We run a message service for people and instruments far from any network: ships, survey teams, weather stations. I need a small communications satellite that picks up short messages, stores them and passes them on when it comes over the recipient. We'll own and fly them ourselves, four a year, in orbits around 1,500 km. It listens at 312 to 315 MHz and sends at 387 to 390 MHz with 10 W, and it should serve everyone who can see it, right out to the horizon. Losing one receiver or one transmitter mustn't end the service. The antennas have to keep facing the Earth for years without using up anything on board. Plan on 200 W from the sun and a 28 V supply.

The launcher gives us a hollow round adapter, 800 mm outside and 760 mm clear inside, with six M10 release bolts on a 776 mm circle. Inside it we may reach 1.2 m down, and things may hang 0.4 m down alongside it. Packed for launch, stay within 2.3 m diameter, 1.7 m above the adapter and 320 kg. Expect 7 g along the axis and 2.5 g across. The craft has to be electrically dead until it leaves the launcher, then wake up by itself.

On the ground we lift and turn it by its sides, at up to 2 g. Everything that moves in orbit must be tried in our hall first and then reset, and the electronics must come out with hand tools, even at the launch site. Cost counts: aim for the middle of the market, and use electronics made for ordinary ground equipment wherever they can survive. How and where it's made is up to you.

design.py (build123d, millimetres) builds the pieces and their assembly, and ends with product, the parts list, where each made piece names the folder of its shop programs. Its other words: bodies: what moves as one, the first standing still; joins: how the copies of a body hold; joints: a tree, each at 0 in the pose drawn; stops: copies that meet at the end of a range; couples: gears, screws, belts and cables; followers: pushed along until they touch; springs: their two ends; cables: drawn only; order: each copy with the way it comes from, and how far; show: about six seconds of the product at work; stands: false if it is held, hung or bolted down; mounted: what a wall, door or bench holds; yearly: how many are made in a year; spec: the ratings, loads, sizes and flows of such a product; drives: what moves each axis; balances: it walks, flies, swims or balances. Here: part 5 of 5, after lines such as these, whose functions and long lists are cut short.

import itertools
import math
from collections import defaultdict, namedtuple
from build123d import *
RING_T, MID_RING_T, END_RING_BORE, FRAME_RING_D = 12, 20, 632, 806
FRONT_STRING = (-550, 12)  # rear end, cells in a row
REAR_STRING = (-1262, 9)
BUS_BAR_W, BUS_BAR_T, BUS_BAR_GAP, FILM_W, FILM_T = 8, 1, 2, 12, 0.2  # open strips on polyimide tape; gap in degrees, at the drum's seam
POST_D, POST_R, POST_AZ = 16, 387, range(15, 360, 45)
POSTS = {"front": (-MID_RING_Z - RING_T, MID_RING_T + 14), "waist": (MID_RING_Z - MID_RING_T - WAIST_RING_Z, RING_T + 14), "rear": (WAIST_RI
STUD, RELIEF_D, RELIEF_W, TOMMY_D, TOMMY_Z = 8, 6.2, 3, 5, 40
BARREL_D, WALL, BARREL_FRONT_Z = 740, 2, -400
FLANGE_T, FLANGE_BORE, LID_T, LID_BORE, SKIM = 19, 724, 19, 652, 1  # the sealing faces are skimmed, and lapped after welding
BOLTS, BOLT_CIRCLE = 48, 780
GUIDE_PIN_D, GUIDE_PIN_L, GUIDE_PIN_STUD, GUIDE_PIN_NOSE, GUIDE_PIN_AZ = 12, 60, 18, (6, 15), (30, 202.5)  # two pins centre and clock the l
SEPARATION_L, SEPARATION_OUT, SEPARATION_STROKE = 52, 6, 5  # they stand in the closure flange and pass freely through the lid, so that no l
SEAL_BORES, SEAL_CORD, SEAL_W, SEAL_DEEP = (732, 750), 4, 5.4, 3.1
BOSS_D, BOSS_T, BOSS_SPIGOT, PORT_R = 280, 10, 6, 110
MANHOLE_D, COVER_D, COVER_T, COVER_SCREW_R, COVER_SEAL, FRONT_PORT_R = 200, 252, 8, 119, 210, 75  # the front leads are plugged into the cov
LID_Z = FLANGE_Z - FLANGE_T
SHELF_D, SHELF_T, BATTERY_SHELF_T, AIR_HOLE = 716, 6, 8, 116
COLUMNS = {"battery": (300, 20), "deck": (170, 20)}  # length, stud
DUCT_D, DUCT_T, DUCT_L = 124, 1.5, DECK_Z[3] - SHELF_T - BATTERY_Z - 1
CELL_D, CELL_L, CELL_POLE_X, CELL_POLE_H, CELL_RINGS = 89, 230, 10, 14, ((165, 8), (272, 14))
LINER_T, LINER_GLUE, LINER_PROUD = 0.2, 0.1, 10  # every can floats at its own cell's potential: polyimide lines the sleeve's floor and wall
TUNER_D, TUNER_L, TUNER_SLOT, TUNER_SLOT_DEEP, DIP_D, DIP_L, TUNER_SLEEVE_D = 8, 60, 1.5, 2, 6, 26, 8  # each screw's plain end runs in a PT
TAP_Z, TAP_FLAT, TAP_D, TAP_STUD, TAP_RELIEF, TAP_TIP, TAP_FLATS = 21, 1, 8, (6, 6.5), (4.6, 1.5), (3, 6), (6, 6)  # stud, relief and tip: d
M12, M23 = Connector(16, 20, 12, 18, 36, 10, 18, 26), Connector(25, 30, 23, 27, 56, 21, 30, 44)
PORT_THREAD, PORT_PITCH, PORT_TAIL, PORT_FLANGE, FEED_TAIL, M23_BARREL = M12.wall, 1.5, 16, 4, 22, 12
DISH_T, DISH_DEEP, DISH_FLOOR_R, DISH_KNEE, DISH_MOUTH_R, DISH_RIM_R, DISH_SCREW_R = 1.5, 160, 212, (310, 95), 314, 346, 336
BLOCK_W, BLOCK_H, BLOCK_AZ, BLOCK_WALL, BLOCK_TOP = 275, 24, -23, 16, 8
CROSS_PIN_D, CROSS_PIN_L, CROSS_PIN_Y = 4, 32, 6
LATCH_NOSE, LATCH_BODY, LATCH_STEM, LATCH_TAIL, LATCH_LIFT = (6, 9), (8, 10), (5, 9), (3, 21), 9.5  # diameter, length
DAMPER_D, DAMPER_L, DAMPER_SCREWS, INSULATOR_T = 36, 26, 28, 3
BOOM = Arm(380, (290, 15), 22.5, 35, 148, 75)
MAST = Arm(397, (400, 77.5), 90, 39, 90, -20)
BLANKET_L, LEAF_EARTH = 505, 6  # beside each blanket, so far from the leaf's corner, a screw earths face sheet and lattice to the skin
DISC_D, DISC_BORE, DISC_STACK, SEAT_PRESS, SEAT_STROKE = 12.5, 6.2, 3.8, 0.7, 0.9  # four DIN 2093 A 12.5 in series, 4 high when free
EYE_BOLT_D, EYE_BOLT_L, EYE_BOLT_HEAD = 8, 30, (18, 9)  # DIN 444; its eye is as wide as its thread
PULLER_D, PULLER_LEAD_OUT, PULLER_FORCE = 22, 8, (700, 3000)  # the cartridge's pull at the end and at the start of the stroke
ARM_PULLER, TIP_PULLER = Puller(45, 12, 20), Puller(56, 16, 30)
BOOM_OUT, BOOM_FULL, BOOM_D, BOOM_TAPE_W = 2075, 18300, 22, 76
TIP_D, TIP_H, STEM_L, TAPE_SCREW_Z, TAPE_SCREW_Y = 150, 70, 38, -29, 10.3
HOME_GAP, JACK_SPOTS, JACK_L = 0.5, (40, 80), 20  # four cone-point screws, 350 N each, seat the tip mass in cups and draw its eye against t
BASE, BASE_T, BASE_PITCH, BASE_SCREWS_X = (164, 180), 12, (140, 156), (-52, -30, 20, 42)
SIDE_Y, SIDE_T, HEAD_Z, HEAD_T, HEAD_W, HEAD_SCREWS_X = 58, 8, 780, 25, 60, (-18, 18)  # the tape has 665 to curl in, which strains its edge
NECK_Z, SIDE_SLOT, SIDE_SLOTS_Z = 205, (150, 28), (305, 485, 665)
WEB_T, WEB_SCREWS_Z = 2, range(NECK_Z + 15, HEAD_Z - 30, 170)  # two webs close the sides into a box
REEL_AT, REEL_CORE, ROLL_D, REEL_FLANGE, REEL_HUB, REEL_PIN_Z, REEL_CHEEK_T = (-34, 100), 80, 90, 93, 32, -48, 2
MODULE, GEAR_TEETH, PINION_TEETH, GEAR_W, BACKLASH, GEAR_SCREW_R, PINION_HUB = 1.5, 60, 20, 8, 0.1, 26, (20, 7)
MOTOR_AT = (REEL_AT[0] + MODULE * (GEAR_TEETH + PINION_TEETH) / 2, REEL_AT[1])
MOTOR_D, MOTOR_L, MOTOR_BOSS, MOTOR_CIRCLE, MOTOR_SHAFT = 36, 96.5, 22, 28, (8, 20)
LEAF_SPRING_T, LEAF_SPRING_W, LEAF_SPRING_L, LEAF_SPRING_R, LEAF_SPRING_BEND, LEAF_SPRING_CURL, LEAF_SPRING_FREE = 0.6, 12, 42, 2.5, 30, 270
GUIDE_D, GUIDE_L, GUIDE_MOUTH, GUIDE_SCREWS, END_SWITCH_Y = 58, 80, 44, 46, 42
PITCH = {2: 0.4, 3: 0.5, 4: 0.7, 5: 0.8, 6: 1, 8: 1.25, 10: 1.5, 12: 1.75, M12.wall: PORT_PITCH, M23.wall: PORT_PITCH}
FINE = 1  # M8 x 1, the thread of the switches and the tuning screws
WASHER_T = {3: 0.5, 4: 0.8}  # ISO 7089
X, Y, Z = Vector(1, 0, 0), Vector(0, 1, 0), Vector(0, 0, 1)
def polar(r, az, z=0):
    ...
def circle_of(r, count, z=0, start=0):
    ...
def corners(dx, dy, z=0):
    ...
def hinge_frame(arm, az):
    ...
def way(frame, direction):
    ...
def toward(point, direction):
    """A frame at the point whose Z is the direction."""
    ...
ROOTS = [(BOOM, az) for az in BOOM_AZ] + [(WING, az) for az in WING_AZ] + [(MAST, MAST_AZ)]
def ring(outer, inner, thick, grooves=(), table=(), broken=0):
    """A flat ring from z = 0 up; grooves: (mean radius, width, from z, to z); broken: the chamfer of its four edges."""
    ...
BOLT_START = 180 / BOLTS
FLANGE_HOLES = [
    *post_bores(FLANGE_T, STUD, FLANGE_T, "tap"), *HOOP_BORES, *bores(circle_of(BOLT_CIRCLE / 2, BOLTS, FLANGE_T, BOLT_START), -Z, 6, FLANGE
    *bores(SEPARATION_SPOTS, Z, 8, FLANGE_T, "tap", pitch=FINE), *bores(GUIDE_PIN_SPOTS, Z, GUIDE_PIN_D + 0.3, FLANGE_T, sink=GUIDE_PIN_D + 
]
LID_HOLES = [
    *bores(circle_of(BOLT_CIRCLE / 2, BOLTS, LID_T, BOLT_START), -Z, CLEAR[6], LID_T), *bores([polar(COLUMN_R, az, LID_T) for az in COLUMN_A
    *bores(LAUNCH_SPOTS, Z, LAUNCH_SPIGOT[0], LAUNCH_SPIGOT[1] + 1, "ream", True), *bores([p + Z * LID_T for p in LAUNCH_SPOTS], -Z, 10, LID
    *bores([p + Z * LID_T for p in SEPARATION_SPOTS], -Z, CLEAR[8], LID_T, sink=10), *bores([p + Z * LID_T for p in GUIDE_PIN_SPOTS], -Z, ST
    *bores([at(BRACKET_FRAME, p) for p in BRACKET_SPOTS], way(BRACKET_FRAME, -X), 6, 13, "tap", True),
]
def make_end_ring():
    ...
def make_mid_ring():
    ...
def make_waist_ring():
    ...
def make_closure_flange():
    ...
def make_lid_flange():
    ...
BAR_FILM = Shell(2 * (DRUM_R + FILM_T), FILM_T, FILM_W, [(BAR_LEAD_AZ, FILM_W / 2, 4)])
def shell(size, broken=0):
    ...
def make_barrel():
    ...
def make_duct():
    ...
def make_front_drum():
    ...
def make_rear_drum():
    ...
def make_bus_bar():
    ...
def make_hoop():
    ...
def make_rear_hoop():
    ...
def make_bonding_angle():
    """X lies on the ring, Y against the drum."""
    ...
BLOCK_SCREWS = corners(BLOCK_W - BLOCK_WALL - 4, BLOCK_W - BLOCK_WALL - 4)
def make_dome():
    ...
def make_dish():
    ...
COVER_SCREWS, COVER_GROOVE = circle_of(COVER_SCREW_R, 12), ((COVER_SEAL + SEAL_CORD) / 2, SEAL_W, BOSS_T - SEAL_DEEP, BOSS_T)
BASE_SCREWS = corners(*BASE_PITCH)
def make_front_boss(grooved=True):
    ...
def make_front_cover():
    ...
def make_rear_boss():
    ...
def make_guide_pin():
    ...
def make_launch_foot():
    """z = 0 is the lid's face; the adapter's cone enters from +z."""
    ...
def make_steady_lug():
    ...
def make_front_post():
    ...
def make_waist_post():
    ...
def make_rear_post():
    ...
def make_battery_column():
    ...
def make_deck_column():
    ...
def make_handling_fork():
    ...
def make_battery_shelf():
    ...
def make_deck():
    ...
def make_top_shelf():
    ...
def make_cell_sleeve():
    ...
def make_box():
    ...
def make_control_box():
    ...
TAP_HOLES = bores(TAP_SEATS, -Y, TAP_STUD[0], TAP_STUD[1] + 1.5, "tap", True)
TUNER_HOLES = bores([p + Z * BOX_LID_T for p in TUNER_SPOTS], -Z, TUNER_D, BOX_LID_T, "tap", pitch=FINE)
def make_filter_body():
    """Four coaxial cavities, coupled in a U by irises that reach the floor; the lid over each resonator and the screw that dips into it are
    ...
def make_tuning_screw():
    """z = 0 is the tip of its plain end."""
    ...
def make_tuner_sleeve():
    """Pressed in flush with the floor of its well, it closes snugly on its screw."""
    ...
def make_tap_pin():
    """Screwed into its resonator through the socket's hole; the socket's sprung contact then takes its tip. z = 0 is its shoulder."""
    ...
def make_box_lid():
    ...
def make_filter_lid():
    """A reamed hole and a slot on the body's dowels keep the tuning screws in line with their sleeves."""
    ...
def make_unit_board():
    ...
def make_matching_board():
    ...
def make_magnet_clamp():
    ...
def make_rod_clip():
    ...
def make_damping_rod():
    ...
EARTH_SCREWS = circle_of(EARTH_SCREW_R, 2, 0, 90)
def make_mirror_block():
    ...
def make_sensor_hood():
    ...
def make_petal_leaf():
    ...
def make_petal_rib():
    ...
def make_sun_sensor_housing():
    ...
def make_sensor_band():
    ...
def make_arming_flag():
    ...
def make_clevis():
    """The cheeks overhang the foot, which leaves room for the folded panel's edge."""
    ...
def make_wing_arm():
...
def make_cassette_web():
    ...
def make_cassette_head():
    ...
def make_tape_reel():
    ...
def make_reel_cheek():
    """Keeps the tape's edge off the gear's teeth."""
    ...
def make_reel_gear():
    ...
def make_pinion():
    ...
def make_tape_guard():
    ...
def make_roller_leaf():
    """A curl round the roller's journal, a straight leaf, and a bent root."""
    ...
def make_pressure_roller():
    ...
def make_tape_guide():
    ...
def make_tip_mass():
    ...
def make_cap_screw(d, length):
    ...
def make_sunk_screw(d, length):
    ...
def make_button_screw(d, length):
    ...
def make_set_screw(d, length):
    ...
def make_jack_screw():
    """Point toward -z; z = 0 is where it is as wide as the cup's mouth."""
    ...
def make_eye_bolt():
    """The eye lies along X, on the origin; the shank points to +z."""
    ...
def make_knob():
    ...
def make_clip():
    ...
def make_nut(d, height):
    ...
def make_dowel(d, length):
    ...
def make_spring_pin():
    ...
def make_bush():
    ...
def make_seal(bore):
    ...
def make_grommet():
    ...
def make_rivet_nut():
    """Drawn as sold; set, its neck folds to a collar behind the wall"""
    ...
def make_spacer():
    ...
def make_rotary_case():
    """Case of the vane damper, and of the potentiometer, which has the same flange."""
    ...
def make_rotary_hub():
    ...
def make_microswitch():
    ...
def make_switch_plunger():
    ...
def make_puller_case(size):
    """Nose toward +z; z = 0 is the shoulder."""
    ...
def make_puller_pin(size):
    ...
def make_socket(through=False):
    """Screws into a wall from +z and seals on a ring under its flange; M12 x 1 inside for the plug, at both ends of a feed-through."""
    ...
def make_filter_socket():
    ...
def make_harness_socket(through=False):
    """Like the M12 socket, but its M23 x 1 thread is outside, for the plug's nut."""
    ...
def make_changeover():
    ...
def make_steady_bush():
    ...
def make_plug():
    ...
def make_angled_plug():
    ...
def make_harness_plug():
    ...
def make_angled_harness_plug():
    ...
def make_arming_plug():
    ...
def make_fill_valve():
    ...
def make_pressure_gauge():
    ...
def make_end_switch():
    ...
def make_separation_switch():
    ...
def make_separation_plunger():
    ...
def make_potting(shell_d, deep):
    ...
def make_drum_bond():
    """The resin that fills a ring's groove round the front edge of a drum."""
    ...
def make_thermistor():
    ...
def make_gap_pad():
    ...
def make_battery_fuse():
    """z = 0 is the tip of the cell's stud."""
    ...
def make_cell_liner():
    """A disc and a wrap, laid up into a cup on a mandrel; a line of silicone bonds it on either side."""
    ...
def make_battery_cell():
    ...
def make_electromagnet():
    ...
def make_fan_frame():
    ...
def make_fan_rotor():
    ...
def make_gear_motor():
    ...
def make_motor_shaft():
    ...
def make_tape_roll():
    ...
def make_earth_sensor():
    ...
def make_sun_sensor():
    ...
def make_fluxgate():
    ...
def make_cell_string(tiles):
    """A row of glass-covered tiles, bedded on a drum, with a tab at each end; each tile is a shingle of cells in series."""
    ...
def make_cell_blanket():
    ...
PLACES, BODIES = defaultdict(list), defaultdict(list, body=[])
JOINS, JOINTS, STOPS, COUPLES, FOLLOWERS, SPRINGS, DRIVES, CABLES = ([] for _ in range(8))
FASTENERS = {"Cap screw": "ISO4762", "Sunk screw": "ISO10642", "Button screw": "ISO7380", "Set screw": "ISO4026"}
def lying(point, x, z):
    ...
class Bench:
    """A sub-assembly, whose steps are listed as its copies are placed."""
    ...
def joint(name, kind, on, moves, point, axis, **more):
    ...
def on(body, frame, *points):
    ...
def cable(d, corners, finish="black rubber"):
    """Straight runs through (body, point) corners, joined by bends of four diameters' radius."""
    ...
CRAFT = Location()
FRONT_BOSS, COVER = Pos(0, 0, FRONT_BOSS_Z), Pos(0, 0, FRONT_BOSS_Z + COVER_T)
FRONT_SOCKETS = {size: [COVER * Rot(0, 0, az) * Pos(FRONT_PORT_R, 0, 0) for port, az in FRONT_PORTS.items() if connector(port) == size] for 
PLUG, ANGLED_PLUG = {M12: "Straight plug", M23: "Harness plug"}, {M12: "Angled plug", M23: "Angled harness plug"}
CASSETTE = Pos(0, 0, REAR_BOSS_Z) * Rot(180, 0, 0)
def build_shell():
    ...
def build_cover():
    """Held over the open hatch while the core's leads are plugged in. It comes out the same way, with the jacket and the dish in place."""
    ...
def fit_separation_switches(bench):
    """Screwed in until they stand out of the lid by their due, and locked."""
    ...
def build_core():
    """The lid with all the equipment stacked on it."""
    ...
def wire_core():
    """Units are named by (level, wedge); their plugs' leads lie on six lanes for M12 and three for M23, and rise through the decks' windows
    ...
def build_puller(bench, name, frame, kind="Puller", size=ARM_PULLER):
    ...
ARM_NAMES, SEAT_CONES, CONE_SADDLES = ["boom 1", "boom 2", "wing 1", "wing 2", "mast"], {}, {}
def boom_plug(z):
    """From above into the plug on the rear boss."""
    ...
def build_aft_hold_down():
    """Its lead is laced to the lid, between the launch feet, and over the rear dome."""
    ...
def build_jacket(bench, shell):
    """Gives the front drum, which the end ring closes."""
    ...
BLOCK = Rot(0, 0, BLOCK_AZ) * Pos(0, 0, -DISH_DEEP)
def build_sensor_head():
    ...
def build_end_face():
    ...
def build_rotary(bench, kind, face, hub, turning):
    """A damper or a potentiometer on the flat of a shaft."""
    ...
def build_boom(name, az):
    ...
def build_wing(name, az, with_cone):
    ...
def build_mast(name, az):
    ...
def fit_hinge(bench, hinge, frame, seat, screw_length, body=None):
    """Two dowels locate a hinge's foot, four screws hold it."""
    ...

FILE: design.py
# ---- gravity boom
def build_cassette():
    centre = Vector(REEL_AT[0], 0, REEL_AT[1])
    reel_frame, shaft_frame = CASSETTE * lying(centre, X, Y), CASSETTE * lying(centre, X, -Y)
    motor = CASSETTE * lying((MOTOR_AT[0], SIDE_Y + SIDE_T, MOTOR_AT[1]), X, -Y)
    pinion_frame = CASSETTE * lying((MOTOR_AT[0], GEAR_Z + REEL_CHEEK_T + 0.5, MOTOR_AT[1]), X, Y) * Rot(0, 0, 180 / PINION_TEETH)
    sides, across = [], way(CASSETTE, Y)
    for sign in (1, -1):
        sides.append(Bench(f"cassette side {len(sides) + 1}"))
        cheek = sides[-1].put("Cassette side", CASSETTE * Pos(0, sign * SIDE_MID_Y + SIDE_T / 2, 0) * Rot(90, 0, 0))
        sides[-1].put("Bush", CASSETTE * toward(centre + Y * sign * SIDE_Y, Y * -sign), 10, join=(cheek, "press"))
    bench = sides[0]
    stator, rotor = bench.place("Boom motor", motor), bench.place("Boom motor shaft", motor * Rot(0, 0, -180 / PINION_TEETH), "pinion")
    bench.step([stator, rotor], across, 25)
    bench.screws("Cap screw", 3, 14, motor * Pos(0, 0, SIDE_T), MOTOR_SCREWS)
    pinion = bench.put("Pinion", pinion_frame, 16, -across, "pinion")
    bench.screws("Set screw", 4, 6, pinion_frame, [(MOTOR_SHAFT[0] / 2 + 5, 0, GEAR_W + PINION_HUB[1] / 2)], X, "pinion")
    reel = Bench("reel", "reel")
    spool = reel.put("Tape reel", reel_frame)
    roll = reel.put("Tape roll", reel_frame * Pos(0, 0, -BOOM_TAPE_W / 2 - 1), 100, join=(spool, "linked"))  # its first turn is bonded to the core
    reel.put("Reel cheek", reel_frame * Pos(0, 0, GEAR_Z), 22)
    gear = reel.put("Reel gear", reel_frame * Pos(0, 0, GEAR_Z + REEL_CHEEK_T), 20)
    reel.screws("Cap screw", 4, 20, reel_frame * Pos(0, 0, GEAR_Z + REEL_CHEEK_T + GEAR_W), GEAR_SCREWS)
    axle = reel.put("Reel shaft", shaft_frame, 130)
    JOINS.append([axle, reel.put("Spring pin", reel_frame * toward(Z * REEL_PIN_Z, X), CROSS_PIN_L + 2, join=(spool, "press")), "press"])
    bench.take(reel, -across, 30)
    middle = CASSETTE * Rot(90, 0, 0)
    bench.put_all("Tape guard", [middle * guard for guard in GUARDS], 2 * SIDE_Y + 5, -across)
    bench.take(sides[1], -across, 30)
    for sign in (1, -1):
        bench.screws("Cap screw", 3, 16, CASSETTE, [(p.X, sign * (SIDE_Y + SIDE_T), p.Y) for p in GUARD_SPOTS], Y * sign)
    for k, place in enumerate(ROLLERS):
        name, frame = f"roller {k + 1}", middle * place
        unit = Bench(name)
        roller = unit.put("Pressure roller", frame, body=name)
        for sign in (1, -1):
            unit.put("Roller leaf", frame * Pos(0, 0, sign * LEAF_SPRING_Z), LEAF_SPRING_W + 2, way(frame, Z * sign))
        bench.take(unit, way(frame * LEAF_ROOT, Y), 50)
        bench.screws("Cap screw", 4, 10, frame * LEAF_ROOT, [(0, LEAF_SPRING_T, sign * LEAF_SPRING_Z) for sign in (1, -1)], Y)
        joint(name, "hinge", "body", name, frame.position, -across)
        COUPLES.append({"follows": name, "drive": "reel", "between": [roller, roll], "friction": True})
    face = shaft_frame * Pos(0, 0, SIDE_Y + SIDE_T)
    build_rotary(bench, "Potentiometer", face, face, "reel")
    bench.put("Cassette base", CASSETTE, 10, -way(CASSETTE, Z))
    bench.screws("Sunk screw", 4, 20, CASSETTE, [(x, k * SIDE_MID_Y) for x in BASE_SCREWS_X for k in (1, -1)], -Z)
    head, top = Bench("cassette head"), CASSETTE * Pos(0, 0, HEAD_Z + HEAD_T)
    cap = head.put("Cassette head", top * Pos(0, 0, -HEAD_T))
    head.put("Tape guide", top * Pos(0, 0, -HEAD_T), 10, -way(top, Z))
    head.screws("Sunk screw", 4, 35, top, HEAD_SCREWS[4:])
    head.put("End switch", top * Pos(0, END_SWITCH_Y, -0.5), 40)
    head.put("Nut M8x1", top * Pos(0, END_SWITCH_Y, -HEAD_T) * Rot(180, 0, 0), 14)
    puller = top * toward(Vector(HEAD_W / 2, 0, -HEAD_T / 2), -X)
    build_puller(head, "tip release", puller, "Tip puller", TIP_PULLER)
    bench.take(head, way(top, Z), GUIDE_L + 5)
    bench.screws("Sunk screw", 4, 35, top, HEAD_SCREWS[:4])
    for side in (X, -X):
        web = CASSETTE * lying(side * HEAD_W / 2 + Z * WEB_Z, Z, side)
        bench.put("Cassette web", web, 10)
        bench.screws("Cap screw", 4, 10, web * Pos(0, 0, WEB_T), WEB_SCREWS)
    tip = top * Pos(0, 0, BOOM_OUT + HOME_GAP)
    bench.put("Tip mass", tip, 30, body="tip")
    jacks = bench.put_all("Jack screw", [tip * Pos(p) for p in corners(*JACK_SPOTS, -HOME_GAP)], TIP_H + 5, body="tip")
    for k in (1, -1):
        bench.screws("Sunk screw", 3, 8, tip, [(0, k * TAPE_SCREW_Y, TAPE_SCREW_Z)], Y * k, "tip")
    joint("gravity boom", "slide", "body", "tip", top.position, way(top, Z), range=[-BOOM_OUT, BOOM_FULL - BOOM_OUT])  # the potentiometer ends the run with 0.7 m on the reel
    joint("reel", "hinge", "body", "reel", reel_frame.position, -across)
    joint("pinion", "hinge", "body", "pinion", motor.position, -across)
    STOPS.append({"joint": "gravity boom", "at": -BOOM_OUT, "between": [jacks[0], cap]})
    # The roll thins from 90 to 80 as it runs out; the ratio is that of the full roll
    COUPLES.append({"follows": "reel", "drive": "gravity boom", "ratio": round(math.degrees(2 / ROLL_D), 4), "cable": True})
    COUPLES.append({"follows": "pinion", "drive": "reel", "ratio": -GEAR_TEETH / PINION_TEETH, "between": [pinion, gear]})
    DRIVES.append({"joint": "gravity boom", "by": [stator, rotor], "rated": 150, "peak": 190, "speed": 94})
    stem = on("tip", tip, (0, 0, -STEM_L))
    cable(BOOM_D, on("body", top, (0, 0, -HEAD_T - GUIDE_L + 10)) + stem, "silver")
    cable(0.5, on("reel", CASSETTE, (REEL_AT[0] + ROLL_D / 2, 0, REEL_AT[1])) + on("body", top, (0, 0, -HEAD_T - GUIDE_L)) + stem, "silver")
    low = 110
    cable(4, on("body", motor, (0, 0, -MOTOR_L), (0, 0, -MOTOR_L - 22), (60, low - MOTOR_AT[1], -MOTOR_L - 22)) + boom_plug(low))
    cable(3, on("body", face, (0, 0, INSULATOR_T + DAMPER_L), (0, 0, 48), (110, low - REEL_AT[1], 48)) + boom_plug(low))
    slot, flank = SIDE_SLOTS_Z[-1] + 40, SIDE_Y + SIDE_T + 6
    cable(3, on("body", top, (0, END_SWITCH_Y, -36.5)) + on("body", CASSETTE, (0, END_SWITCH_Y, slot), (0, flank, slot), (0, flank, NECK_Z + 20), (60, flank, NECK_Z - 20)) + boom_plug(low))
    tail, web = -TIP_PULLER.length, HEAD_W / 2 + WEB_T + 4
    cable(3, on("body", puller, (0, 0, tail), (0, 0, tail - 16)) + on("body", CASSETTE, (HEAD_W / 2 - tail + 16, 0, HEAD_Z - 20), (web, 0, HEAD_Z - 70), (web, 0, NECK_Z + 20)) + boom_plug(low))
    return bench


# ---- the whole craft
MAIN, SHELL = Bench(), build_shell()
MAIN.take(SHELL)
MAIN.take(build_core(), -Z, 950)
MAIN.screws("Cap screw", 6, 35, Pos(0, 0, LID_Z - LID_T), circle_of(BOLT_CIRCLE / 2, BOLTS, 0, BOLT_START), -Z)
wire_core()
fit_separation_switches(MAIN)
OPEN_DRUM = build_jacket(MAIN, SHELL)
build_aft_hold_down()
END_FACE = build_end_face()
MAIN.take(END_FACE, Z, 200)
MAIN.screws("Sunk screw", STUD, 25, CRAFT, [polar(POST_R, az) for az in POST_AZ])
MAIN.lay("Drum bond", Pos(0, 0, -RING_T), "poured", OPEN_DRUM, END_FACE.ring)
MAIN.put(f"Seal {COVER_SEAL}", FRONT_BOSS * Pos(0, 0, -SEAL_DEEP / 2), 300)  # through the hatch, like the cover and its plugs
MAIN.take(build_cover(), Z, 300)
MAIN.screws("Cap screw", 5, 16, COVER, COVER_SCREWS)
MAIN.take(build_cassette(), -Z, 30)
MAIN.put_all("Cap screw M6x20", [CASSETTE * Pos(p + Z * BASE_T) for p in BASE_SCREWS], HEAD_Z + 50)
MAIN.put("Harness plug", CASSETTE * Pos(PORT_R, 0, PORT_FLANGE), 14)
for arm_name, (arm_kind, arm_az) in zip(ARM_NAMES, ROOTS):
    limb = build_boom(arm_name, arm_az) if arm_kind == BOOM else build_mast(arm_name, arm_az) if arm_kind == MAST else build_wing(arm_name, arm_az, arm_name == "wing 1")
    fit_hinge(MAIN, limb, hinge_frame(arm_kind, arm_az), END_FACE.ring, 16)
for plug_size, front_sockets in FRONT_SOCKETS.items():
    MAIN.put_all(ANGLED_PLUG[plug_size], [socket * Pos(0, 0, PORT_FLANGE) for socket in front_sockets], 250)
MAIN.take(build_sensor_head(), Z, DISH_DEEP + 20)
MAIN.screws("Sunk screw", 4, 35, BLOCK * Pos(0, 0, BLOCK_H), BLOCK_SCREWS)


def copies(name, piece):
    return [place * piece for place in PLACES[name]]


if __name__ == "__main__":
    assembly = Compound(children=[
        *copies("Closure flange", make_closure_flange()),  # Closure flange
        *copies("Barrel", make_barrel()),  # Barrel
        *copies("Steady lug", make_steady_lug()),  # Steady lug
        *copies("Steady bush", make_steady_bush()),  # Steady bush
        *copies("Dome", make_dome()),  # Dome
        *copies("Front boss", make_front_boss()),  # Front boss
        *copies("Front cover", make_front_cover()),  # Front cover
        *copies("Seal 210", make_seal(COVER_SEAL)),  # Seal 210
        *copies("Feed-through", make_socket(through=True)),  # Feed-through
        *copies("Sealed socket", make_socket()),  # Sealed socket
        *copies("Harness feed-through", make_harness_socket(through=True)),  # Harness feed-through
        *copies("Harness socket", make_harness_socket()),  # Harness socket
        *copies("Filter socket", make_filter_socket()),  # Filter socket
        *copies("Seal 732", make_seal(SEAL_BORES[0])),  # Seal 732
        *copies("Seal 750", make_seal(SEAL_BORES[1])),  # Seal 750
        *copies("Lid flange", make_lid_flange()),  # Lid flange
        *copies("Rear boss", make_rear_boss()),  # Rear boss
        *copies("Launch foot", make_launch_foot()),  # Launch foot
        *copies("Guide pin", make_guide_pin()),  # Guide pin
        *copies("Fill valve", make_fill_valve()),  # Fill valve
        *copies("Separation switch", make_separation_switch()),  # Separation switch
        *copies("Separation plunger", make_separation_plunger()),  # Separation plunger
        *copies("Battery shelf", make_battery_shelf()),  # Battery shelf
        *copies("Cell sleeve", make_cell_sleeve()),  # Cell sleeve
        *copies("Cell liner", make_cell_liner()),  # Cell liner
        *copies("Battery cell", make_battery_cell()),  # Battery cell
        *copies("Battery fuse", make_battery_fuse()),  # Battery fuse
        *copies("Thermistor", make_thermistor()),  # Thermistor
        *copies("Fan frame", make_fan_frame()),  # Fan frame
        *copies("Fan rotor", make_fan_rotor()),  # Fan rotor
        *copies("Battery column", make_battery_column()),  # Battery column
        *copies("Deck", make_deck()),  # Deck
        *copies("Unit box", make_box()),  # Unit box
        *copies("Control box", make_control_box()),  # Control box
        *copies("Computer board", make_unit_board()),  # Computer board
        *copies("Straight plug", make_plug()),  # Straight plug
        *copies("Harness plug", make_harness_plug()),  # Harness plug
        *copies("Unit lid", make_box_lid()),  # Unit lid
        *copies("Gap pad", make_gap_pad()),  # Gap pad
        *copies("Transmitter board", make_unit_board()),  # Transmitter board
        *copies("Power board", make_unit_board()),  # Power board
        *copies("Deck column", make_deck_column()),  # Deck column
        *copies("Receiver board", make_unit_board()),  # Receiver board
        *copies("Filter body", make_filter_body()),  # Filter body
        *copies("Filter lid", make_filter_lid()),  # Filter lid
        *copies("Tuner sleeve", make_tuner_sleeve()),  # Tuner sleeve
        *copies("Tuning screw", make_tuning_screw()),  # Tuning screw
        *copies("Tap pin", make_tap_pin()),  # Tap pin
        *copies("Driver board", make_unit_board()),  # Driver board
        *copies("Changeover switch", make_changeover()),  # Changeover switch
        *copies("Duct", make_duct()),  # Duct
        *copies("Duct potting", make_potting(DUCT_D, SHELF_T)),  # Duct potting
        *copies("Top shelf", make_top_shelf()),  # Top shelf
        *copies("Magnet clamp", make_magnet_clamp()),  # Magnet clamp
        *copies("Rod clip", make_rod_clip()),  # Rod clip
        *copies("Electromagnet", make_electromagnet()),  # Electromagnet
        *copies("Damping rod", make_damping_rod()),  # Damping rod
        *copies("Pressure gauge", make_pressure_gauge()),  # Pressure gauge
        *copies("Rear post", make_rear_post()),  # Rear post
        *copies("Rear drum", make_rear_drum()),  # Rear drum
        *copies("Bus bar", make_bus_bar()),  # Bus bar
        *copies("Bar film", shell(BAR_FILM)),  # Bar film
        *copies("Rear cell string", make_cell_string(REAR_STRING[1])),  # Rear cell string
        *copies("Waist ring", make_waist_ring()),  # Waist ring
        *copies("Saddle", make_saddle()),  # Saddle
        *copies("Cone saddle", make_cone_saddle()),  # Cone saddle
        *copies("Saddle shim", make_saddle_shim()),  # Saddle shim
        *copies("Disc spring stack", ring(DISC_D, DISC_BORE, DISC_STACK)),  # Disc spring stack
        *copies("Seat cone", make_seat_cone()),  # Seat cone
        *copies("Clip", make_clip()),  # Clip
        *copies("Puller case", make_puller_case(ARM_PULLER)),  # Puller case
        *copies("Puller pin", make_puller_pin(ARM_PULLER)),  # Puller pin
        *copies("Waist post", make_waist_post()),  # Waist post
        *copies("Ring potting", make_potting(BARREL_D, RING_T)),  # Ring potting
        *copies("Drum bond", make_drum_bond()),  # Drum bond
        *copies("Mid ring", make_mid_ring()),  # Mid ring
        *copies("Handling fork", make_handling_fork()),  # Handling fork
        *copies("Front post", make_front_post()),  # Front post
        *copies("Front drum", make_front_drum()),  # Front drum
        *copies("Front cell string", make_cell_string(FRONT_STRING[1])),  # Front cell string
        *copies("Hoop", make_hoop()),  # Hoop
        *copies("Rear hoop", make_rear_hoop()),  # Rear hoop
        *copies("Bonding angle", make_bonding_angle()),  # Bonding angle
        *copies("Aft bracket", make_aft_bracket()),  # Aft bracket
        *copies("End ring", make_end_ring()),  # End ring
        *copies("Dish", make_dish()),  # Dish
        *copies("Rivet nut", make_rivet_nut()),  # Rivet nut
        *copies("Grommet", make_grommet()),  # Grommet
        *copies("Petal rib", make_petal_rib()),  # Petal rib
        *copies("Petal leaf", make_petal_leaf()),  # Petal leaf
        *copies("Sun sensor housing", make_sun_sensor_housing()),  # Sun sensor housing
        *copies("Sun sensor", make_sun_sensor()),  # Sun sensor
        *copies("Sensor band", make_sensor_band()),  # Sensor band
        *copies("Arming flag", make_arming_flag()),  # Arming flag
        *copies("Arming plug", make_arming_plug()),  # Arming plug
        *copies("Cassette side", make_cassette_side()),  # Cassette side
        *copies("Bush", make_bush()),  # Bush
        *copies("Boom motor", make_gear_motor()),  # Boom motor
        *copies("Boom motor shaft", make_motor_shaft()),  # Boom motor shaft
        *copies("Pinion", make_pinion()),  # Pinion
        *copies("Tape reel", make_tape_reel()),  # Tape reel
        *copies("Tape roll", make_tape_roll()),  # Tape roll
        *copies("Reel cheek", make_reel_cheek()),  # Reel cheek
        *copies("Reel gear", make_reel_gear()),  # Reel gear
        *copies("Reel shaft", make_reel_shaft()),  # Reel shaft
        *copies("Spring pin", make_spring_pin()),  # Spring pin
        *copies("Tape guard", make_tape_guard()),  # Tape guard
        *copies("Pressure roller", make_pressure_roller()),  # Pressure roller
        *copies("Roller leaf", make_roller_leaf()),  # Roller leaf
        *copies("Insulator", make_insulator()),  # Insulator
        *copies("Potentiometer case", make_rotary_case()),  # Potentiometer case
        *copies("Potentiometer hub", make_rotary_hub()),  # Potentiometer hub
        *copies("Cassette base", make_cassette_base()),  # Cassette base
        *copies("Cassette head", make_cassette_head()),  # Cassette head
        *copies("Tape guide", make_tape_guide()),  # Tape guide
        *copies("End switch", make_end_switch()),  # End switch
        *copies("Tip puller case", make_puller_case(TIP_PULLER)),  # Tip puller case
        *copies("Tip puller pin", make_puller_pin(TIP_PULLER)),  # Tip puller pin
        *copies("Cassette web", make_cassette_web()),  # Cassette web
        *copies("Tip mass", make_tip_mass()),  # Tip mass
        *copies("Jack screw", make_jack_screw()),  # Jack screw
        *copies("Eye bolt", make_eye_bolt()),  # Eye bolt
        *copies("Boom arm", make_boom_arm()),  # Boom arm
        *copies("Latch spring", make_latch_spring()),  # Latch spring
        *copies("Latch pin", make_latch_pin()),  # Latch pin
        *copies("Latch knob", make_knob()),  # Latch knob
        *copies("Clevis", make_clevis()),  # Clevis
        *copies("Spring mandrel", make_spring_mandrel()),  # Spring mandrel
        *copies("Torsion spring", make_torsion_spring()),  # Torsion spring
        *copies("Hinge shaft", make_hinge_shaft()),  # Hinge shaft
        *copies("Damper case", make_rotary_case()),  # Damper case
        *copies("Damper hub", make_rotary_hub()),  # Damper hub
        *copies("Microswitch", make_microswitch()),  # Microswitch
        *copies("Switch plunger", make_switch_plunger()),  # Switch plunger
        *copies("Boom rod", make_boom_rod()),  # Boom rod
        *copies("Large cone plate", make_large_cone_plate()),  # Large cone plate
        *copies("Cone lug", make_cone_lug()),  # Cone lug
        *copies("Long cone lug", make_long_cone_lug()),  # Long cone lug
        *copies("Wrist arm", make_wrist_arm()),  # Wrist arm
        *copies("Spacer", make_spacer()),  # Spacer
        *copies("Matching board", make_matching_board()),  # Matching board
        *copies("Large cone", make_large_cone()),  # Large cone
        *copies("Large cone floor", make_large_cone_floor()),  # Large cone floor
        *copies("Large spiral", make_large_spiral()),  # Large spiral
        *copies("Large tip band", make_large_tip_band()),  # Large tip band
        *copies("Large base band", make_large_base_band()),  # Large base band
        *copies("Cone cap", make_cone_cap()),  # Cone cap
        *copies("Wing arm", make_wing_arm()),  # Wing arm
        *copies("Wing rod", make_wing_rod()),  # Wing rod
        *copies("Panel skin", make_panel_skin()),  # Panel skin
        *copies("Panel lattice", make_panel_lattice()),  # Panel lattice
        *copies("Face sheet", make_face_sheet()),  # Face sheet
        *copies("Cell blanket", make_cell_blanket()),  # Cell blanket
        *copies("Cradle", make_cradle()),  # Cradle
        *copies("Rod lug", make_rod_lug()),  # Rod lug
        *copies("Small cone plate", make_small_cone_plate()),  # Small cone plate
        *copies("Cone elbow", make_cone_elbow()),  # Cone elbow
        *copies("Aft lug", make_aft_lug()),  # Aft lug
        *copies("Small cone", make_small_cone()),  # Small cone
        *copies("Small cone floor", make_small_cone_floor()),  # Small cone floor
        *copies("Small spiral", make_small_spiral()),  # Small spiral
        *copies("Small tip band", make_small_tip_band()),  # Small tip band
        *copies("Small base band", make_small_base_band()),  # Small base band
        *copies("Rod cap", make_rod_cap()),  # Rod cap
        *copies("Mast arm", make_mast_arm()),  # Mast arm
        *copies("Mast rod", make_mast_rod()),  # Mast rod
        *copies("Magnetometer housing", make_magnetometer_housing()),  # Magnetometer housing
        *copies("Fluxgate", make_fluxgate()),  # Fluxgate
        *copies("Angled plug", make_angled_plug()),  # Angled plug
        *copies("Angled harness plug", make_angled_harness_plug()),  # Angled harness plug
        *copies("Mirror block", make_mirror_block()),  # Mirror block
        *copies("Sensor hood", make_sensor_hood()),  # Sensor hood
        *copies("Earth sensor", make_earth_sensor()),  # Earth sensor
        *copies("Button screw M3x8", make_button_screw(3, 8)),  # Button screw M3x8
        *copies("Button screw M4x6", make_button_screw(4, 6)),  # Button screw M4x6
        *copies("Cap screw M2x12", make_cap_screw(2, 12)),  # Cap screw M2x12
        *copies("Cap screw M3x12", make_cap_screw(3, 12)),  # Cap screw M3x12
        *copies("Cap screw M3x14", make_cap_screw(3, 14)),  # Cap screw M3x14
        *copies("Cap screw M3x16", make_cap_screw(3, 16)),  # Cap screw M3x16
        *copies("Cap screw M3x20", make_cap_screw(3, 20)),  # Cap screw M3x20
        *copies("Cap screw M3x35", make_cap_screw(3, 35)),  # Cap screw M3x35
        *copies("Cap screw M3x8", make_cap_screw(3, 8)),  # Cap screw M3x8
        *copies("Cap screw M4x10", make_cap_screw(4, 10)),  # Cap screw M4x10
        *copies("Cap screw M4x14", make_cap_screw(4, 14)),  # Cap screw M4x14
        *copies("Cap screw M4x16", make_cap_screw(4, 16)),  # Cap screw M4x16
        *copies("Cap screw M4x20", make_cap_screw(4, 20)),  # Cap screw M4x20
        *copies("Cap screw M4x45", make_cap_screw(4, 45)),  # Cap screw M4x45
        *copies("Cap screw M5x12", make_cap_screw(5, 12)),  # Cap screw M5x12
        *copies("Cap screw M5x14", make_cap_screw(5, 14)),  # Cap screw M5x14
        *copies("Cap screw M5x16", make_cap_screw(5, 16)),  # Cap screw M5x16
        *copies("Cap screw M5x20", make_cap_screw(5, 20)),  # Cap screw M5x20
        *copies("Cap screw M5x35", make_cap_screw(5, 35)),  # Cap screw M5x35
        *copies("Cap screw M5x8", make_cap_screw(5, 8)),  # Cap screw M5x8
        *copies("Cap screw M6x20", make_cap_screw(6, 20)),  # Cap screw M6x20
        *copies("Cap screw M6x35", make_cap_screw(6, 35)),  # Cap screw M6x35
        *copies("Cap screw M6x50", make_cap_screw(6, 50)),  # Cap screw M6x50
        *copies("Cap screw M6x90", make_cap_screw(6, 90)),  # Cap screw M6x90
        *copies("Cap screw M8x20", make_cap_screw(8, 20)),  # Cap screw M8x20
        *copies("Cap screw M8x35", make_cap_screw(8, 35)),  # Cap screw M8x35
        *copies("Dowel 4x12", make_dowel(4, 12)),  # Dowel 4x12
        *copies("Dowel 6x16", make_dowel(6, 16)),  # Dowel 6x16
        *copies("Nut M6", make_nut(6, 5.2)),  # Nut M6
        *copies("Nut M8x1", make_nut(8, 4)),  # Nut M8x1

        *copies("Set screw M4x6", make_set_screw(4, 6)),  # Set screw M4x6
        *copies("Set screw M5x10", make_set_screw(5, 10)),  # Set screw M5x10
        *copies("Sunk screw M3x8", make_sunk_screw(3, 8)),  # Sunk screw M3x8
        *copies("Sunk screw M4x20", make_sunk_screw(4, 20)),  # Sunk screw M4x20
        *copies("Sunk screw M4x35", make_sunk_screw(4, 35)),  # Sunk screw M4x35
        *copies("Sunk screw M5x16", make_sunk_screw(5, 16)),  # Sunk screw M5x16
        *copies("Sunk screw M8x25", make_sunk_screw(8, 25)),  # Sunk screw M8x25
        *copies("Washer M3", ring(7, 3.2, WASHER_T[3])),  # Washer M3
        *copies("Washer M4", ring(9, 4.3, WASHER_T[4])),  # Washer M4
    ])

ALLOY, SHEET, STRONG, STAINLESS, HARDENED = "aluminium 6061-T6", "aluminium 5052-H32", "aluminium 7075-T6", "stainless steel 304", "stainless steel 420"
BLACK, BRIGHT = "black anodised", "polished aluminium"
MADE = {
    (ALLOY, BLACK): ["End ring", "Mid ring", "Waist ring", "Sensor hood", "Petal rib", "Sensor band", "Cradle", "Panel lattice", "Large cone plate", "Small cone plate", "Cone elbow", "Magnetometer housing",
                     "Cassette base", "Cassette side", "Cassette head", "Aft bracket"],
    (ALLOY, "black paint"): ["Closure flange", "Lid flange", "Front boss", "Front cover", "Rear boss"],
    (SHEET, "black paint"): ["Barrel", "Dome"],
    (SHEET, BLACK): ["Hoop", "Rear hoop", "Dish", "Panel skin", "Face sheet", "Cassette web"],
    (STRONG, BLACK): ["Handling fork", "Clevis", "Wing arm", "Boom arm", "Mast arm", "Wrist arm", "Rod lug", "Cone lug", "Long cone lug", "Aft lug", "Saddle", "Cone saddle"],
    (ALLOY, BRIGHT): ["Mirror block", "Sun sensor housing", "Rod cap", "Cone cap"],
    (STRONG, BRIGHT): ["Wing rod", "Boom rod", "Mast rod"],
    (STRONG, "aluminium"): ["Front post", "Waist post", "Rear post", "Battery column", "Deck column"],
    (SHEET, BRIGHT): ["Petal leaf"],
    (SHEET, "aluminium"): ["Front drum", "Rear drum", "Duct", "Steady lug", "Reel cheek", "Saddle shim"],
    (SHEET, "red paint"): ["Arming flag"],
    (ALLOY, "aluminium"): ["Battery shelf", "Deck", "Top shelf", "Cell sleeve", "Unit box", "Control box", "Unit lid",
                           "Magnet clamp", "Rod clip", "Tape reel", "Tape guard", "Bonding angle"],
    (ALLOY, "silver"): ["Filter body", "Filter lid"],
    ("brass C360", "silver"): ["Tuning screw", "Tap pin"],
    ("PTFE", "white plastic"): ["Tuner sleeve"],
    (STAINLESS, "stainless steel"): ["Pinion", "Tip mass", "Guide pin", "Launch foot", "Seat cone"],
    (HARDENED, "stainless steel"): ["Hinge shaft", "Reel shaft", "Latch pin"],
    ("phosphor bronze", "bronze"): ["Reel gear"],
    ("stainless spring steel 301", "stainless steel"): ["Torsion spring", "Latch spring", "Roller leaf"],
    ("stainless steel 430", "stainless steel"): ["Damping rod"],
    ("acetal (POM)", "black plastic"): ["Spring mandrel", "Insulator", "Pressure roller", "Tape guide"],
    ("fabric", "silver paint"): ["Large cone", "Small cone", "Large cone floor", "Small cone floor"],
    ("copper", "gold"): [f"{size} {part}" for size in ("Large", "Small") for part in ("spiral", "base band", "tip band")],
    ("copper", "copper"): ["Bus bar"],
    ("FR4", "green plastic"): [f"{kind} board" for kind in ("Power", "Computer", "Driver", "Receiver", "Transmitter", "Matching")],
}
PIECES = {name: {"folder": name.lower().replace(" ", "_"), "material": material, "finish": finish} for (material, finish), names in MADE.items() for name in names}


def thread(male, d, pitch, start, end):
    return {"male": male, "d": d, "pitch": pitch, "from": list(start), "to": list(end)}


for piece_name, (post_l, stud_l) in {f"{k.title()} post": v for k, v in POSTS.items()}.items() | {f"{k.title()} column": v for k, v in COLUMNS.items()}.items():
    PIECES[piece_name]["threads"] = [thread(True, STUD, PITCH[STUD], (0, 0, -RELIEF_W), (0, 0, -stud_l)), thread(False, STUD, PITCH[STUD], (0, 0, post_l), (0, 0, post_l - 18))]
for piece_name, table in (("Closure flange", FLANGE_HOLES), ("Lid flange", LID_HOLES)):
    PIECES[piece_name]["threads"] = [thread(False, STUD, PITCH[STUD], b.at, b.at + b.along * b.depth) for b in table if b.d == STUD and not b.pitch]
PIECES["Guide pin"]["threads"] = [thread(True, STUD, PITCH[STUD], (0, 0, -RELIEF_W), (0, 0, -GUIDE_PIN_STUD))]
PIECES["Tuning screw"]["threads"] = [thread(True, TUNER_D, FINE, (0, 0, TUNER_L), (0, 0, DIP_L))]
PIECES["Tap pin"]["threads"] = [thread(True, TAP_STUD[0], PITCH[TAP_STUD[0]], (0, 0, -TAP_RELIEF[1]), (0, 0, -TAP_STUD[1]))]
for piece_name, table in (("Filter body", TAP_HOLES), ("Filter lid", TUNER_HOLES)):
    PIECES[piece_name]["threads"] = [thread(False, b.d, b.pitch or PITCH[b.d], b.at, b.at + b.along * b.depth) for b in table]
for piece_name in (*MADE["copper", "gold"], "Roller leaf"):
    PIECES[piece_name]["flexible"] = True


def bought(name, material, finish, grams, *threads):
    return {"bought": name, "material": material, "finish": finish, "grams": grams} | ({"threads": list(threads)} if threads else {})


PLUG_THREAD = thread(True, 12, 1, (0, 0, 0), (0, 0, -8))
WALL_THREAD = thread(True, PORT_THREAD, PORT_PITCH, (0, 0, 0), (0, 0, -PORT_TAIL))
SOCKET_THREAD = thread(False, M12.coupling, 1, (0, 0, PORT_FLANGE), (0, 0, PORT_FLANGE - 9))
BARREL_THREAD, NUT_THREAD = thread(True, M23.coupling, 1, (0, 0, PORT_FLANGE + M23_BARREL), (0, 0, PORT_FLANGE)), thread(False, M23.coupling, 1, (0, 0, 0), (0, 0, M23_BARREL))
HARNESS = "M23, 19 poles of 8 A, 100 V"
DAMPER = "rotary vane damper 10 N m s, silicone oil, with 28 V 2 W foil heater and thermostat"
POTENTIOMETER = "multi-turn potentiometer 10k for vacuum, dry-lubricated, geared 70 turns, hollow shaft"
SWITCH = "hermetic microswitch for vacuum, 28 V 1 A, pin plunger with 3 mm of travel, solder tags"
PULLER, LONG_PULLER = (f"pyrotechnic pin puller actuator, {size.stroke} mm, {PULLER_FORCE[0]} N, cartridge of 1 ohm with 3.5 A all-fire and 1 A no-fire, hardened and dry-lubricated pin, side load 2.5 kN"
                       for size in (ARM_PULLER, TIP_PULLER))
FAN = "axial fan 120 x 120 x 38 with brushless motor, 28 V 9 W, 185 m3/h"
MOTOR = "planetary gear motor 36 mm for vacuum, silver-MoS2 brushes, dry-lubricated, -70 to 120 C, 24 V 1.5 A, 60 rpm, 3 N m"
SEPARATION = "separation switch M8 x 1, two poles, sprung plunger, 5 mm, closes when let go, 28 V 5 A"
# Screws are stainless, class 80; every screw and stud is set with thread-locking compound
PIECES |= {name: {"bought": f"{standard} {name.split()[-1]}", "finish": "blackened steel"} for name in PLACES for kind, standard in FASTENERS.items() if name.startswith(kind)}
PIECES["Sunk screw M4x35"]["finish"] = "stainless steel"
PIECES |= {f"Dowel {d}x{length}": bought(f"hardened dowel pin {d} m6 x {length}, steel, ISO 8734", "hardened steel, 60 HRC", "ground steel", grams) for d, length, grams in ((4, 12, 1.2), (6, 16, 3.5))}
PIECES |= {f"Seal {bore}": {"bought": f"ORING {bore}x{SEAL_CORD}", "material": "rubber FKM"} for bore in (*SEAL_BORES, COVER_SEAL)}
PIECES |= {
    "Rivet nut": bought("blind rivet nut M4, countersunk, grip 0.5 to 3", ALLOY, "aluminium", 0.5, thread(False, 4, PITCH[4], (0, 0, -6), (0, 0, -10.5))),
    "Grommet": bought("grommet 10 x 7.6", "silicone", "black rubber", 0.2),
    "Nut M6": {"bought": "ISO4032 M6"},
    "Nut M8x1": {"bought": "ISO4035 M8x1"},
    "Washer M3": {"bought": "ISO7089 M3"},
    "Washer M4": {"bought": "ISO7089 M4"},
    "Latch knob": {"bought": "DIN466 M3"},
    "Clip": {"bought": "DIN6799 4"},
    "Jack screw": bought(f"cone-point set screw M6 x {JACK_L}, hardened stainless", HARDENED, "stainless steel", 3.5, thread(True, 6, PITCH[6], (0, 0, JACK_L - 1.5), (0, 0, HOME_GAP))),
    "Eye bolt": bought(f"eye bolt DIN 444 LB M{EYE_BOLT_D} x {EYE_BOLT_L}, stainless, class 80, dry-lubricated", STAINLESS, "stainless steel", 22,
                       thread(True, EYE_BOLT_D, PITCH[EYE_BOLT_D], (0, 0, EYE_BOLT_L), (0, 0, EYE_BOLT_HEAD[0] / 2))),
    "Disc spring stack": bought("disc spring DIN 2093 A, 12.5 x 6.2 x 0.7, 660 N, four in series", "stainless spring steel 301", "stainless steel", 2),
    "Ring potting": bought("RTV silicone potting resin, low outgassing", "silicone", "black rubber", 100),
    "Duct potting": bought("RTV silicone potting resin, low outgassing", "silicone", "black rubber", 9),
    "Drum bond": bought("flexible epoxy potting resin, low outgassing", "resin", "black plastic", 21),
    "Bar film": bought(f"polyimide tape {FILM_W} x {FILM_T}, self-adhesive, 10 kV", "PET", "clear", 10),
    "Cell liner": bought(f"polyimide film {LINER_T}, 10 kV", "PET", "clear", 11),
    "Steady bush": bought("flanged silicone bush 11.6 x 22 x 16, 70 Shore A", "silicone", "black rubber", 6),
    "Thermistor": bought("twin NTC thermistor 2 x 10k, insulated", ALLOY, "black plastic", 0.2),
    "Changeover switch": bought("latching coaxial changeover switch SPDT, SMA, 50 W at 400 MHz, 28 V coils", ALLOY, "nickel", 55),
    "Gap pad": bought("thermal gap pad 30 x 30 x 9, 6 W/m K, self-adhesive", "silicone", "grey rubber", 25),
    "Separation switch": bought(SEPARATION, STAINLESS, "stainless steel", 17, thread(True, 8, FINE, (0, 0, 0), (0, 0, -SEPARATION_L))),
    "Separation plunger": bought(SEPARATION, STAINLESS, "stainless steel", 2),
    "Spring pin": bought("slotted spring pin ISO 8752, 4 x 32, stainless", "stainless spring steel 301", "stainless steel", 2),
    "Spacer": bought("spacer 3.2 x 6 x 6", ALLOY, "aluminium", 0.4),
    "Bush": bought("flanged composite bush 10 x 12 x 9, flange 18", "phosphor bronze", "bronze", 3.4),
    "Microswitch": bought(SWITCH, "PBT-GF30", "black plastic", 1.5),
    "Switch plunger": bought(SWITCH, "PBT-GF30", "white plastic", 0.1),
    "Damper case": bought(DAMPER, STAINLESS, "blackened steel", 120),
    "Damper hub": bought(DAMPER, STAINLESS, "stainless steel", 20),
    "Potentiometer case": bought(POTENTIOMETER, ALLOY, "blue plastic", 50),
    "Potentiometer hub": bought(POTENTIOMETER, STAINLESS, "stainless steel", 20),
    "Puller case": bought(PULLER, "titanium grade 2", "blackened steel", 70, thread(True, 10, PITCH[10], (0, 0, 0), (0, 0, ARM_PULLER.nose))),
    "Puller pin": bought(PULLER, "hardened steel, 58 HRC", "stainless steel", 16),
    "Tip puller case": bought(LONG_PULLER, "titanium grade 2", "blackened steel", 80, thread(True, 10, PITCH[10], (0, 0, 0), (0, 0, TIP_PULLER.nose))),
    "Tip puller pin": bought(LONG_PULLER, "hardened steel, 58 HRC", "stainless steel", 19),
    "Fan frame": bought(FAN, "PBT-GF30", "black plastic", 180),
    "Fan rotor": bought(FAN, "PBT-GF30", "black plastic", 124),
    "Boom motor": bought(MOTOR, STAINLESS, "stainless steel", 397, *[thread(False, 3, PITCH[3], p, p - Z * 7) for p in MOTOR_SCREWS]),
    "Boom motor shaft": bought(MOTOR, HARDENED, "stainless steel", 11),
    "Tape roll": bought("beryllium copper boom tape 76 x 0.07, 19.7 m, curls to 22 mm", "phosphor bronze", "silver", 865),
    "End switch": bought("inductive proximity sensor M8 x 1 for vacuum, all-metal, NPN, range 2 mm, 10 to 36 V", STAINLESS, "stainless steel", 12, thread(True, 8, FINE, (0, 0, 0), (0, 0, -36))),
    # M12 inserts: T-coded, 12 A 63 V, for the bus and the umbilical; A-coded with four poles, 4 A 250 V, for each array, the heaters and the arming plug;
    "Sealed socket": bought("hermetic circular socket M12, M16 x 1.5 wall thread, with its O-ring", STAINLESS, "nickel", 28, WALL_THREAD, SOCKET_THREAD),
    "Filter socket": bought("50 ohm coaxial socket M12, M16 x 1.5 wall thread, with a sprung contact for a 3 mm pin", STAINLESS, "nickel", 28, WALL_THREAD, SOCKET_THREAD),
    "Harness socket": bought(f"hermetic circular socket {HARNESS}, M25 x 1.5 wall thread, with its O-ring", STAINLESS, "nickel", 65, BARREL_THREAD, thread(True, M23.wall, PORT_PITCH, (0, 0, 0), (0, 0, -PORT_TAIL))),
    "Harness feed-through": bought(f"hermetic circular feed-through {HARNESS}, M25 x 1.5 wall thread, with its O-ring", STAINLESS, "nickel", 95, BARREL_THREAD,
                                   thread(True, M23.wall, PORT_PITCH, (0, 0, 0), (0, 0, -FEED_TAIL)), thread(True, M23.coupling, 1, (0, 0, -FEED_TAIL - M23_BARREL), (0, 0, -FEED_TAIL))),
    "Harness plug": bought(f"circular plug {HARNESS}, straight, keyed, gland to 17 mm", ALLOY, "nickel", 60, NUT_THREAD),
    "Angled harness plug": bought(f"circular plug {HARNESS}, angled, keyed, gland to 17 mm", ALLOY, "nickel", 75, NUT_THREAD),
    "Feed-through": bought("hermetic circular feed-through M12 to M12, M16 x 1.5 wall thread, with its O-ring", STAINLESS, "nickel", 34, thread(True, PORT_THREAD, PORT_PITCH, (0, 0, 0), (0, 0, -FEED_TAIL)),
                           SOCKET_THREAD, thread(False, M12.coupling, 1, (0, 0, -FEED_TAIL), (0, 0, 9 - FEED_TAIL))),
    "Straight plug": bought("circular plug M12, straight, keyed", "PA6-GF30", "black plastic", 18, PLUG_THREAD),
    "Angled plug": bought("circular plug M12, angled, keyed", "PA6-GF30", "black plastic", 20, PLUG_THREAD),
    "Arming plug": bought("shorting plug M12, two loops", ALLOY, "red paint", 16, thread(True, 12, 1, (0, 0, 0), (0, 0, -9))),
    "Fill valve": bought("nitrogen fill valve M16 x 1.5, with its O-ring and cap", STAINLESS, "stainless steel", 70, WALL_THREAD),
    "Pressure gauge": bought("pressure sensor 0 to 2.5 bar absolute, M5, 28 V", STAINLESS, "stainless steel", 90, thread(True, 5, PITCH[5], (0, 0, 0), (0, 0, -SHELF_T))),
    "Battery cell": bought("nickel-hydrogen cell 1.25 V 50 Ah, 89 x 230", STAINLESS, "stainless steel", 1500,
                           *[thread(True, 6, PITCH[6], (0, y, CELL_L), (0, y, CELL_L + CELL_POLE_H)) for y in (CELL_POLE_X, -CELL_POLE_X)]),
    "Battery fuse": bought("insulated terminal fuse 15 A 58 V, M6", "PBT-GF30", "red plastic", 12, thread(False, 6, PITCH[6], (0, 0, -CELL_POLE_H), (0, 0, 2))),
    "Electromagnet": bought("magnetic torque rod 60 A m2, 28 V 3 W", "mild steel S235", "copper", 2400, thread(False, 8, PITCH[8], (0, 0, 0), (0, 0, -18))),
    "Earth sensor": bought("infrared Earth sensor 28 V 2 W", ALLOY, "black paint", 1200, *[thread(False, 4, PITCH[4], p, p + Z * 12) for p in EARTH_SCREWS]),
    "Sun sensor": bought("two-axis sun sensor 28 V 0.5 W", ALLOY, "aluminium", 350),
    "Fluxgate": bought("three-axis fluxgate magnetometer 28 V 0.5 W", "PBT-GF30", "black plastic", 120),
    "Front cell string": bought(f"silicon solar string, {FRONT_STRING[1]} tiles of 8 cells, 45 V 10 W, on polyimide, with bypass and blocking diodes", "glass", "#6f8fc8 paint", 130),
    "Rear cell string": bought(f"silicon solar string, {REAR_STRING[1]} tiles of 11 cells, 46 V 7.6 W, on polyimide, with bypass and blocking diodes", "glass", "#6f8fc8 paint", 100),
    "Cell blanket": bought(f"silicon solar blanket {BLANKET_L} x 212, 33 tiles of 3 cells, 46 V 20 W, on polyimide, with bypass and blocking diodes", "glass", "#24356e paint", 240),
}


def moving(names, value):
    return {name: value for name in names}


HINGES = {j["name"]: j["range"][1] for j in JOINTS if "after" in j}
LATCHES, RELEASES = [f"{name} latch" for name in HINGES], {j["name"]: j["range"][1] for j in JOINTS if "release" in j["name"]}
SEPARATIONS = [j["name"] for j in JOINTS if "separation" in j["name"]]
WRISTS = {name: travel for name, travel in HINGES.items() if "wrist" in name}

product = {
    "name": "M messaging satellite",
    "yearly": 4,
    "pieces": PIECES,
    "bodies": dict(BODIES),
    "joins": JOINS,
    "joints": JOINTS,
    "stops": STOPS,
    "couples": COUPLES,
    "followers": FOLLOWERS,
    "springs": SPRINGS,
    "drives": DRIVES,
    # Rails
    #   array, 6.3 A: strings of 96 and 99 cells, 45 V at best power and 25 C, 36 V at 70 C; ports "drums" and "wings", to the charge switches of the two power boards
    #   battery, 27.5 V 50 Ah: 22 cells in series, through a 15 A fuse to both power boards; charged on the ground through port "umbilical".
    #     Battery, array and their returns each have two 8 A poles of a power board's M23 socket
    #     The charge ends at 34 V cold and 31.5 V warm, or when a power board's controller has counted the ampere-hours back in or is told to stop
    #   run loop, 3 mA: from each power board through the arming plug and either separation switch, port "firing"; while it is open, or the battery is under 23 V, the craft is dead
    #   bus, 28 V 10 A: from the power boards' main switches and 7 A fuses along the chain of units. It comes on at separation, which starts the driver board's timer.
    #     Each board makes its own 5 or 3.3 V behind a current limiter, which its watchdog opens if the controller latches up or hangs
    #   firing, 28 V, 1.5 A for the boom motor and pulses of 5 A for 10 ms: from the driver board's 5 A fuse through the arming plug's second loop and both separation switches in series; the controller reads it,
    #     and any of the three cuts every pin puller and the boom motor
    # Loads and inputs
    #   boom motor (1.5 A, pulsed down to 24 V), tip release and the small cone's release: driver board, port "boom"; potentiometer and home sensor come back on the same cable
    #   five hold-down pullers (like the other two, each cartridge has a 3.9 ohm resistor and a 2.5 A fuse, and they fire one at a time): driver board, port "firing". Order: booms, small cone, wings, mast, tip mass
    #   five root damper heaters (2 W each): driver board's 1 A fuse, port "heaters"; the two wrist heaters: computer's fused 28 V pin, port "switches"
    #   three torque rods: driver board, behind a 1 A fuse; a fan and a battery thermistor: each power board, which also has the payload shed at low voltage
    #   seven latch switches: one computer, port "switches"; magnetometer, Earth, sun and pressure sensors, eight lines: the other, port "sensors"
    #   large cones: ports "coax 1" and "coax 2", filters, receivers; small cone: port "coax 3", filter, changeover switch, and the transmitter that pulsed its coil last
    # Earth: the drums through their bonding angles, the wing panels through their screws and a core of their leads, the cone plates through the shields of their lines
    # A cable is drawn as one line for all its cores; splices, in-line plugs at the hinges and the lacing that ties it down are left out
    "cables": CABLES,
    "order": MAIN.steps,
    "show": [
        {"move": moving(LATCHES, LATCH_LIFT), "seconds": 0.2},
        {"move": WRISTS, "seconds": 0.3},
        {"move": HINGES | {"gravity boom": -BOOM_OUT}, "seconds": 1.3},
        {"move": RELEASES | moving(SEPARATIONS, SEPARATION_STROKE), "seconds": 0.2},
        {"move": moving(SEPARATIONS, 0), "seconds": 0.1},
        {"move": moving(RELEASES, 0), "seconds": 0.2},
        {"move": moving(ARM_NAMES, 0), "seconds": 2},
        {"move": moving(WRISTS, 0), "seconds": 0.5},
        {"move": moving(LATCHES, 0), "seconds": 0.2},
        {"move": {"gravity boom": 0, "front fan": 1440, "rear fan": 1440}, "seconds": 1.3},
    ],
    "balances": True,  # it flies
    "stands": False,
    "mounted": ["Handling fork-1", "Handling fork-2"],  # on the ground; the launcher holds the lid flange
    # The hinges are rated for the weight of the heavier wing, five times the jolt of latching in orbit
    "spec": {"grams": 280000, "volts": 28, "watts": 200, "loads": [{"in": "Barrel-1", "bar": 1.3}, {"joint": "wing 1", "newton_metres": 90}]},
}
